We need a heavy radial roller bearing for the output shafts of the slow gearboxes we supply for crane hoists and mining machines, about 3,000 a year. The seats are fixed: a 150 mm m6 shaft and a 225 mm H7 housing, 100 mm wide, to ISO 15. The shaft shoulder is 170 mm in diameter, the housing shoulder has a 198 mm bore, and both have R2 fillets. A cover holds the stationary part against the housing shoulder and leaves 10 mm free on its side for whatever moves with the shaft.

In normal work it carries 200 kN radially at 60 rpm, and I want 25,000 hours of basic life by ISO 281. When a load jams, the shaft stalls with 900 kN on the bearing, and that mustn't dent it. The shaft also pushes up to 10 kN towards the housing shoulder, which this bearing has to hold. The far bearing takes thrust the other way. The gearcases are welded, so between build tolerance and warming up the shaft can end up 5 mm away from that shoulder, and a turning shaft must be able to move there freely. Gear oil runs from -20 to 100 °C. Some cases feed it through a 6 mm hole at the middle of the housing seat, at whatever angle the case is built; others feed it from a groove round the middle of the shaft seat.

One fitter has to lift it and put it in, so keep it under 15 kg, and it mustn't come apart in his hands. We're a turning and grinding shop with our own hardening. We have no ring-rolling mill, and our closed forging dies can't pierce a ring.

## Design

## What 200 kN, a stall and a wandering shaft ask for

At 60 rpm, 25,000 h is 90 million turns. Basic life is (C/P)^(10/3) million turns, so the dynamic rating C must be at least 200 × 90^0.3 = 771 kN.

For the stall I want a static factor of about 1.5, or 1,350 kN. I check the contacts at 1,390 kN.

Thrust is held one way only. The other way the shaft needs 5 mm of free travel, so I allow 6 mm.

## Filling a 37.5 mm space with rollers

The radial room between the seats is (225 − 150) / 2 = 37.5 mm. It has to hold two ring walls and the rollers.

| Option | Result at the brief's limits | Verdict |
|---|---|---|
| Spherical rollers, outer ring sliding in the housing | Friction of 0.15 × 200 = 30 kN resists the shaft's growth | Out |
| One row of 80 mm cylindrical rollers | Rollers 80/23 = 3.5 times as long as they are thick skew easily; no clear strip for oil at mid-width | Out |
| Two rows in a cage, 20 rollers each | 5.8 mm between rollers for cage bars, but 16,500 h | Out |
| Two full rows of 28 rollers, 20 mm diameter | About 22,000 h | Out |
| Two full rows of 23 rollers, 25 mm diameter | More life than needed, but 1,443 kN static and 2 mm less ring wall | Out |
| **Two full rows of 25 rollers, 23 mm diameter** | 1,460 kN static, 805 kN dynamic, 28,800 h | Chosen |

Even 23 caged rollers a row would give only 28,800 × (23/25)^2.5 = 23,400 h, with 2 mm left for the bars.

Without a cage, neighbouring rollers rub. Each spins at 3.94 times shaft speed relative to the set, so at 60 rpm its surface moves at 0.28 m/s and two neighbours meet at 0.57 m/s. That is acceptable in oil at this speed, but it rules the bearing out for fast shafts.

The raceways are 207 mm and 160.86 mm, which leaves 0.14 mm of radial clearance, the middle of group C3, so that the tightest m6 shaft doesn't use it up. On the 183.93 mm pitch circle neighbouring centres are 23.053 mm apart, so the gaps round a row total 1.3 mm. A 26th roller would not fit.

## Holding thrust one way and floating the other

The inner ring has three ribs, so both rows travel with it. The outer ring has a plain raceway and one rib, at the housing shoulder. Thrust goes from the centre rib through the front row to that rib, whose 198 mm bore matches the shoulder behind it. The rib overlaps the rollers by 4.5 mm, of which 2.7 mm is flat ground land.

The other way, the rollers travel 6 mm along the plain raceway before they meet a retaining ring. A second solid rib there would stop the outer ring sliding over the filled inner ring. The retaining ring only keeps the bearing together in handling and takes no working thrust.

## Keeping the roller ends from denting the raceway

At 1,390 kN the worst roller carries about 5 × 1,390 / 50 = 139 kN. Over its 33 mm rolling face, the Hertz pressure on the inner raceway is about 3,880 MPa, against the 4,000 MPa behind ISO 76. At the 900 kN stall it is 90 kN and about 3,120 MPa.

A straight cylinder would press hardest at its ends. The rollers therefore have a logarithmic crown that drops 0.003 mm at 8 mm from the middle and 0.06 mm at each end.

Each raceway corner beside a rib needs a relief for the grinding wheel. It takes 1 mm of raceway, no more than the roller's R1 corner, so the inner raceway keeps 33.1 mm for the 33 mm face.

## Getting oil between the rows at any angle

A groove round the outer ring, 12 mm wide and 2 mm deep, meets the housing hole at any angle. Three 4 mm holes lead inward. Their 37.7 mm² together exceeds the 28.3 mm² of the 6 mm feed.

Over the full float, only a 4 mm strip of outer raceway stays uncovered by either row, centred 3 mm off mid-width. The holes come out there. They slant by 10° so that the drill meets the groove's curved floor squarely.

For shaft feed, four 5 mm holes pass through the inner ring's centre rib.

## Materials and routes for 3,000 bearings

| Piece | Count | Material | Process | What it asks of the shape |
|---|---|---|---|---|
| Outer ring | 1 | 100Cr6 | Turned from tube, drilled, hardened, ground, oiled | Relief at the rib; grooves and holes cut soft; rounded roots for the quench |
| Inner ring | 1 | 100Cr6 | The same | Four reliefs; channels open to the wheel |
| Roller | 50 | 100Cr6 | Cropped from wire, cold headed, hardened, tumbled, ground, oiled | No undercuts; corners formed in the die |
| Retaining ring | 1 | Spring steel | Flat wire coiled on edge, blackened | One section, one radius |

Seamless tube already has the hole that our dies can't make. Tube of 230 × 18 mm and 175 × 15 mm leaves 2 to 2.5 mm a side to machine. At 150,000 rollers a year, a heading die is worth making. Hardening is to 61 HRC with a 180 °C temper, well above the 100 °C oil.

We buy tube and wire, but no finished parts.

## Closing a bearing that has no cage

1. Sort the rollers by size to set the clearance within group C3, 0.115 to 0.165 mm.
2. Stand the inner ring up and fill both channels from outside. A fitting sleeve holds the rollers.
3. Slide the outer ring over, open end first, so that it pushes the sleeve off. Its rib stops at the front row.
4. Close the retaining ring, put it into the open end and let it spring into its groove. To pass the 207 mm raceway its gap closes from about 41 mm when free to about 5 mm. The bending stress is (1/101 − 1/106.7) × 2.5 × 206,000 = about 270 MPa.

## Check against the brief

- **Seats and shoulders:** met in size; running clearance on the tightest m6 shaft is met by calculation, at 0.115 − 0.06 = 0.055 mm, and is to be tested. 150 × 225 × 100 mm; the ring corners clear the R2 fillets.
- **Life, 25,000 h:** met by calculation. (805/200)^(10/3) = 104 million turns, or 28,800 h.
- **Stall at 900 kN:** met by calculation for a shaft in line, with a static factor of 1,460/900 = 1.62; a shaft that bends under the jam is to be tested.
- **Thrust of 10 kN:** to be tested. It is 400 N a roller if all 25 share it. The rib faces are flat, with no slope to draw oil in, so heating is the question.
- **Free travel of 5 mm:** met, with 6 mm, while the shaft turns. A loaded shaft at rest will resist.
- **Room of 10 mm on the cover side:** met. The inner ring stands out by just over 6 mm at full float.
- **Oil feed from either side:** met at both ends of the float.
- **Oil from -20 to 100 °C:** met by the temper; cold starting is to be tested.
- **Under 15 kg and in one piece:** met, at 13.3 kg with the retaining ring in.

Weak spots, of which the roller ends must still change:

- **Roller ends:** at 1,390 kN I estimate about 4,400 MPa over the last 0.2 mm of contact, above the 4,000 MPa basis, and at most 4,400 × (900/1,390)^0.5 = 3,540 MPa at the 900 kN stall. This assumes a shaft in line and is still to be tested. The check at 1,390 kN stays open: before release the crown has to drop further towards its ends, and the pressures there and at the middle have to be worked out again.
- **Clearance:** the tightest m6 fit grows the inner raceway by about 0.06 mm. At the 0.070 mm bottom of the normal clearance band that would leave 0.01 mm, which an inner ring running 10 °C hotter would use up. The bearing is therefore made to group C3, which starts at 0.115 mm and leaves 0.115 − 0.06 = 0.055 mm. The hotter ring takes 161 × 10 × 0.000012 = 0.02 mm of that. Running on such a shaft is to be tested, and fits tighter than m6 need a larger clearance group still. Even with C3's loosest fit on this shaft, about 0.15 mm, the worst roller carries about 4.8 × 900 / 50 = 86 kN at the stall, within the 90 kN reckoned above.
- **Thin inner ring:** its wall is 5.43 mm at the raceways, so it relies on the shaft filling the bore.
- **Fitting:** the outer ring's open end has only a 0.7 mm chamfer, so assembly depends on the sleeve.

design.py (build123d, millimetres) builds the pieces and their assembly, and ends with product, the parts list, where each made piece names the folder of its shop programs. Its other words: bodies: what moves as one, the first standing still; joins: how the copies of a body hold; joints: a tree, each at 0 in the pose drawn; stops: copies that meet at the end of a range; couples: gears, screws, belts and cables; order: each copy with the way it comes from, and how far; show: about six seconds of the product at work; stands: false if it is held, hung or bolted down; mounted: what a wall, door or bench holds; set: formed after fitting; planet: wheels on a carrier; part_of: the larger machine; yearly: how many are made in a year; spec: the ratings, loads, sizes and flows of such a product.

FILE: design.py
"""Double-row full-complement cylindrical roller bearing, semi-locating."""
from math import exp, log, radians, sin, tan

from build123d import *


# Every piece has its axis on z. The rings' origin is at mid-width, with the outer rib toward +z.
BORE = 150  # ISO 15, for an m6 shaft
OUTSIDE = 225  # ISO 15, for an H7 housing
WIDTH = 100
LEAD_IN = 5  # cone at each end of both seats
LEAD_ANGLE = 15
CORNER_R = 2.5  # clears the R2 fillets of shaft and housing

# These rollers give radial ratings of 1,460 kN static (ISO 76) and 805 kN dynamic (ISO 281).
ROLLERS = 25  # in each row
ROLLER_D = 23
ROLLER_L = 35
ROLLER_CORNER_R = 1
CROWN = 0.06  # drop at each end of the rolling face: no edge bears, up to the static rating
CROWN_RATE = 0.013  # factor of the crown's logarithmic curve
CLEARANCE = 0.14  # radial, middle of ISO 5753 group C3, set by sorting the rollers
END_PLAY = 0.1  # of a roller between the inner ribs

OUTER_RACE = 207
OUTER_RIB_D = 198
INNER_RIB_D = 170
RIB_W = 10
FACE_CHAMFER = 0.7
RIB_CHAMFER = 0.3  # on the edges toward the rollers
RELIEF_W = ROLLER_CORNER_R  # grinding relief at the foot of each rib: the rolling face ends short of it
RELIEF_H = 1.5  # up the rib's face
RELIEF_ANGLE = 45  # into the raceway
RELIEF_LEAN = 3  # into the rib's face
RELIEF_R = 0.5

OIL_GROOVE_W = 12
OIL_GROOVE_DEPTH = 2
INNER_HOLES = 4
INNER_HOLE_D = 5
INNER_HOLE_ANGLE = 2
OUTER_HOLES = 3
OUTER_HOLE_D = 4
OUTER_HOLE_ANGLE = 105
OUTER_HOLE_SLANT = 10  # square to the oil groove's floor

FLOAT = 6  # travel of the rollers from the outer rib to the retaining ring
SNAP_T = 1.5  # flat wire of the retaining ring
SNAP_H = 5
SNAP_GAP = 10  # degrees: lets the ring close to less than the raceway
SNAP_FREE = 12  # degrees by which the free ring opens further, so that it presses into its groove
SNAP_GROOVE_D = 211
SNAP_GROOVE_W = 1.6
SNAP_R = 0.5  # the wire's edges and the groove's roots

FLOATED = 3
ROLLER_ANGLE = 2

FACE_Z = WIDTH / 2
RIB_Z = FACE_Z - RIB_W
ROW_Z = RIB_Z - ROLLER_L / 2
SNAP_Z = -RIB_Z - FLOAT
OUTER_HOLE_Z = -FLOAT / 2  # middle of the strip of raceway that neither row reaches
CHANNEL_W = ROLLER_L + END_PLAY
INNER_RACE = OUTER_RACE - 2 * ROLLER_D - CLEARANCE
PITCH_D = (OUTER_RACE + INNER_RACE) / 2
SNAP_MEAN_R = (SNAP_GROOVE_D - SNAP_H) / 2
LEAD_DROP = LEAD_IN * tan(radians(LEAD_ANGLE))
RELIEF_RAMP, RELIEF_SLOPE = 1 / tan(radians(RELIEF_ANGLE)), tan(radians(RELIEF_LEAN))
RELIEF_APEX = (RELIEF_W + RELIEF_H * RELIEF_SLOPE) / (RELIEF_RAMP - RELIEF_SLOPE)  # depth at which its flanks meet


def corners(section, radius, *heights):
    """The corners of a half section at one radius and the given heights."""
    return [section.vertices().sort_by_distance((radius, z, 0))[0] for z in heights]


def seat_outline(seat, wall):
    """A seat with a lead-in at each end. wall: 1 if the metal lies outside the seat, -1 if inside."""
    mouth, land = seat + wall * LEAD_DROP, FACE_Z - LEAD_IN
    return [(mouth, -FACE_Z), (seat, -land), (seat, land), (mouth, FACE_Z)]


def relief_outline(race, rib, wall, side):
    """From the raceway through the relief to a rib's face. side: 1 if the rib lies toward +z, -1 if toward -z."""
    start = rib - side * RELIEF_W
    return [(race, start), (race + wall * RELIEF_APEX, start + side * RELIEF_APEX * RELIEF_RAMP), (race - wall * RELIEF_H, rib)]


def crown_outline():
    """Points of a roller's rolling face from corner to corner: a logarithmic crown, of the form of ISO/TS 16281."""
    half, reach = ROLLER_L / 2 - ROLLER_CORNER_R, 1 - exp(-CROWN / CROWN_RATE)
    along = [sin(radians(angle)) for angle in range(-90, 91, 5)]
    return [(ROLLER_D / 2 + CROWN_RATE * log(1 - reach * u ** 2), half * u) for u in along]


def outer_holes():
    """Where the outer oil holes meet the raceway, with z pointing out along each."""
    return [place * Pos(0, 0, OUTER_HOLE_Z) * Rot(0, 90 - OUTER_HOLE_SLANT, 0)
            for place in PolarLocations(OUTER_RACE / 2, OUTER_HOLES, OUTER_HOLE_ANGLE)]


def inner_holes():
    """Where the inner oil holes meet the bore, with z pointing out along each."""
    return [place * Rot(0, 90, 0) for place in PolarLocations(BORE / 2, INNER_HOLES, INNER_HOLE_ANGLE)]


def make_outer_ring():
    seat, race, rib = OUTSIDE / 2, OUTER_RACE / 2, OUTER_RIB_D / 2
    with BuildPart() as ring:
        with BuildSketch(Plane.XZ) as section:
            Polygon(*seat_outline(seat, -1), (rib, FACE_Z), (rib, RIB_Z),
                    *reversed(relief_outline(race, RIB_Z, 1, 1)), (race, -FACE_Z), align=None)
            fillet(corners(section, seat - LEAD_DROP, FACE_Z, -FACE_Z), CORNER_R)
            fillet(corners(section, race + RELIEF_APEX, RIB_Z), RELIEF_R)
            chamfer(corners(section, rib, FACE_Z) + corners(section, race, -FACE_Z), FACE_CHAMFER)
            chamfer(corners(section, rib, RIB_Z), RIB_CHAMFER)
        revolve(axis=Axis.Z)
        with BuildSketch(Plane.XZ):  # oil groove
            with BuildLine():
                arc = ThreePointArc((seat, -OIL_GROOVE_W / 2), (seat - OIL_GROOVE_DEPTH, 0), (seat, OIL_GROOVE_W / 2))
                Line(arc @ 1, arc @ 0)
            make_face()
        revolve(axis=Axis.Z, mode=Mode.SUBTRACT)
        with BuildSketch(Plane.XY.offset(SNAP_Z)):  # groove for the retaining ring
            Circle(SNAP_GROOVE_D / 2)
        extrude(amount=-SNAP_GROOVE_W, mode=Mode.SUBTRACT)
        fillet(ring.edges(Select.LAST).filter_by(GeomType.CIRCLE).group_by(SortBy.RADIUS)[-1], SNAP_R)
        with Locations(*outer_holes()):
            Cylinder(OUTER_HOLE_D / 2, OUTSIDE - OUTER_RACE, mode=Mode.SUBTRACT)
    return ring.part


def make_inner_ring():
    seat, race, rib, end = BORE / 2, INNER_RACE / 2, INNER_RIB_D / 2, CHANNEL_W / 2
    with BuildPart() as ring:
        with BuildSketch(Plane.XZ) as section:
            Polygon((rib, -FACE_Z), (rib, FACE_Z), *reversed(seat_outline(seat, 1)), align=None)
            fillet(corners(section, seat + LEAD_DROP, FACE_Z, -FACE_Z), CORNER_R)
            chamfer(corners(section, rib, FACE_Z, -FACE_Z), FACE_CHAMFER)
            for row in (ROW_Z, -ROW_Z):  # a channel for each row
                with Locations((0, row)):
                    Polygon(*relief_outline(race, -end, -1, -1), (rib, -end), (rib, end),
                            *reversed(relief_outline(race, end, -1, 1)), align=None, mode=Mode.SUBTRACT)
                fillet(corners(section, race - RELIEF_APEX, row - end, row + end), RELIEF_R)
                chamfer(corners(section, rib, row - end, row + end), RIB_CHAMFER)
        revolve(axis=Axis.Z)
        with Locations(*inner_holes()):  # through the centre rib
            Cylinder(INNER_HOLE_D / 2, 2 * (INNER_RIB_D - BORE), mode=Mode.SUBTRACT)
    return ring.part


def make_roller():
    end = ROLLER_L / 2
    with BuildPart() as roller:
        with BuildSketch(Plane.XZ) as section:
            with BuildLine():
                crown = Spline(crown_outline())
                rim = (crown @ 1 + (crown % 1) * ROLLER_CORNER_R).X  # the crown runs on into the corner
                Polyline(crown @ 1, (rim, end), (0, end), (0, -end), (rim, -end), crown @ 0)
            make_face()
            fillet(corners(section, ROLLER_D / 2, end, -end), ROLLER_CORNER_R)
        revolve(axis=Axis.Z)
    return roller.part


def make_retaining_ring():
    with BuildPart() as ring:
        with BuildSketch(Plane.XZ):
            with Locations((SNAP_MEAN_R, 0)):
                RectangleRounded(SNAP_H, SNAP_T, SNAP_R)
        revolve(axis=Axis.Z, revolution_arc=360 - SNAP_GAP)
    return ring.part


CENTRE = Location((0, 0, OUTSIDE / 2), (90, 0, 0))
SHAFT = CENTRE * Pos(0, 0, -FLOATED)
AXIS = [0, 1, 0]
ROLLER_PLACES = [SHAFT * Pos(0, 0, row) * place for row in (ROW_Z, -ROW_Z)
                 for place in PolarLocations(PITCH_D / 2, ROLLERS, ROLLER_ANGLE)]

if __name__ == "__main__":
    roller = make_roller()
    assembly = Compound(children=[
        CENTRE * make_outer_ring(),  # Outer ring-1
        SHAFT * make_inner_ring(),  # Inner ring-1
        *[place * roller for place in ROLLER_PLACES],  # Roller
        CENTRE * Pos(0, 0, SNAP_Z - SNAP_T / 2) * make_retaining_ring(),  # Retaining ring-1
    ])

# Rolling without slip: turns of the set against the inner ring, and of a roller in the set, for one of the shaft
SET_RATIO = -OUTER_RACE / (OUTER_RACE + INNER_RACE)
SPIN_RATIO = SET_RATIO * INNER_RACE / ROLLER_D
*SPINNING, LAST = range(1, 2 * ROLLERS + 1)
# Oil enters by the outer ring's holes, crosses the rows and leaves at the open faces
OIL_IN = CENTRE * outer_holes()[0] * Pos(0, 0, (OUTSIDE - OUTER_RACE) / 4)
OIL_OUT = CENTRE * Pos(0, -PITCH_D / 2, RIB_Z + RIB_W / 2)

product = {
    "name": "Double-row full-complement cylindrical roller bearing",
    "yearly": 3000,
    "part_of": "gearbox",
    "stands": False, "mounted": ["Outer ring-1"],  # in service the housing holds the outer ring
    "pieces": {
        "Outer ring": {"folder": "outer_ring", "material": "bearing steel 100Cr6", "finish": "ground steel"},
        "Inner ring": {"folder": "inner_ring", "material": "bearing steel 100Cr6", "finish": "ground steel"},
        "Roller": {"folder": "roller", "material": "bearing steel 100Cr6", "finish": "ground steel"},
        "Retaining ring": {"folder": "retaining_ring", "material": "spring steel", "finish": "blackened steel"},
    },
    "bodies": {"outer": ["Outer ring-1", "Retaining ring-1"], "inner": ["Inner ring-1"], "set": [f"Roller-{LAST}"],
               **{f"roller {n}": [f"Roller-{n}"] for n in SPINNING}},
    "joins": [["Retaining ring-1", "Outer ring-1", "snap"]],
    "joints": [
        {"name": "shaft", "type": "turn-slide", "on": "outer", "moves": "inner", "at": SHAFT.position, "axis": AXIS,
         "range": [-FLOATED, FLOAT - FLOATED]},
        {"name": "orbit", "type": "hinge", "on": "inner", "moves": "set", "at": SHAFT.position, "axis": AXIS},
        *[{"name": f"spin {n}", "type": "hinge", "on": "set", "moves": f"roller {n}", "at": place.position, "axis": AXIS}
          for n, place in zip(SPINNING, ROLLER_PLACES)],
    ],
    "couples": [  # only the loaded rollers are driven by the raceways, and they push the others round
        {"follows": "orbit", "drive": "shaft.turn", "ratio": SET_RATIO, "friction": True, "planet": True,
         "between": ["Roller-1", "Outer ring-1"]},
        *[{"follows": f"spin {n}", "drive": "shaft.turn", "ratio": SPIN_RATIO, "friction": True, "planet": True,
           "between": [f"Roller-{n}", "Inner ring-1"]} for n in SPINNING],
    ],
    "stops": [{"joint": "shaft.slide", "at": -FLOATED, "between": ["Roller-1", "Outer ring-1"]},
              {"joint": "shaft.slide", "at": FLOAT - FLOATED, "between": [f"Roller-{ROLLERS + 2}", "Retaining ring-1"]}],
    "order": [
        {"put": ["Inner ring-1"]},
        # a fitting sleeve holds the rollers until the outer ring pushes it off
        *[{"put": [f"Roller-{n}", f"Roller-{n + ROLLERS}"], "from": place.x_axis.direction, "travel": ROLLER_D}
          for n, place in zip(SPINNING, ROLLER_PLACES[:ROLLERS])],
        {"put": ["Outer ring-1"], "from": [0, -1, 0], "travel": WIDTH + RIB_W},
        # the retaining ring is closed by hand, put in and let spring into its groove
        {"put": ["Retaining ring-1"], "from": AXIS, "travel": 2 * RIB_W},
    ],
    "show": [{"move": {"shaft.turn": 360}, "seconds": 4, "steady": True},
             {"move": {"shaft.slide": FLOAT - FLOATED}, "seconds": 0.6},
             {"move": {"shaft.slide": -FLOATED}, "seconds": 0.8},
             {"move": {"shaft.slide": 0}, "seconds": 0.6}],
    "spec": {"size": [OUTSIDE, WIDTH + FLOATED, OUTSIDE], "grams": 13300,
             "flows": [{"of": "oil", "in": OIL_IN.position, "out": OIL_OUT.position}],
             "loads": [{"on": "Inner ring-1", "newtons": 1390000, "way": [0, 0, -1],
                        "at": [0, FLOATED, (OUTSIDE - BORE) / 2]}]},  # the shaft fills the bore and bears on its lower half
}
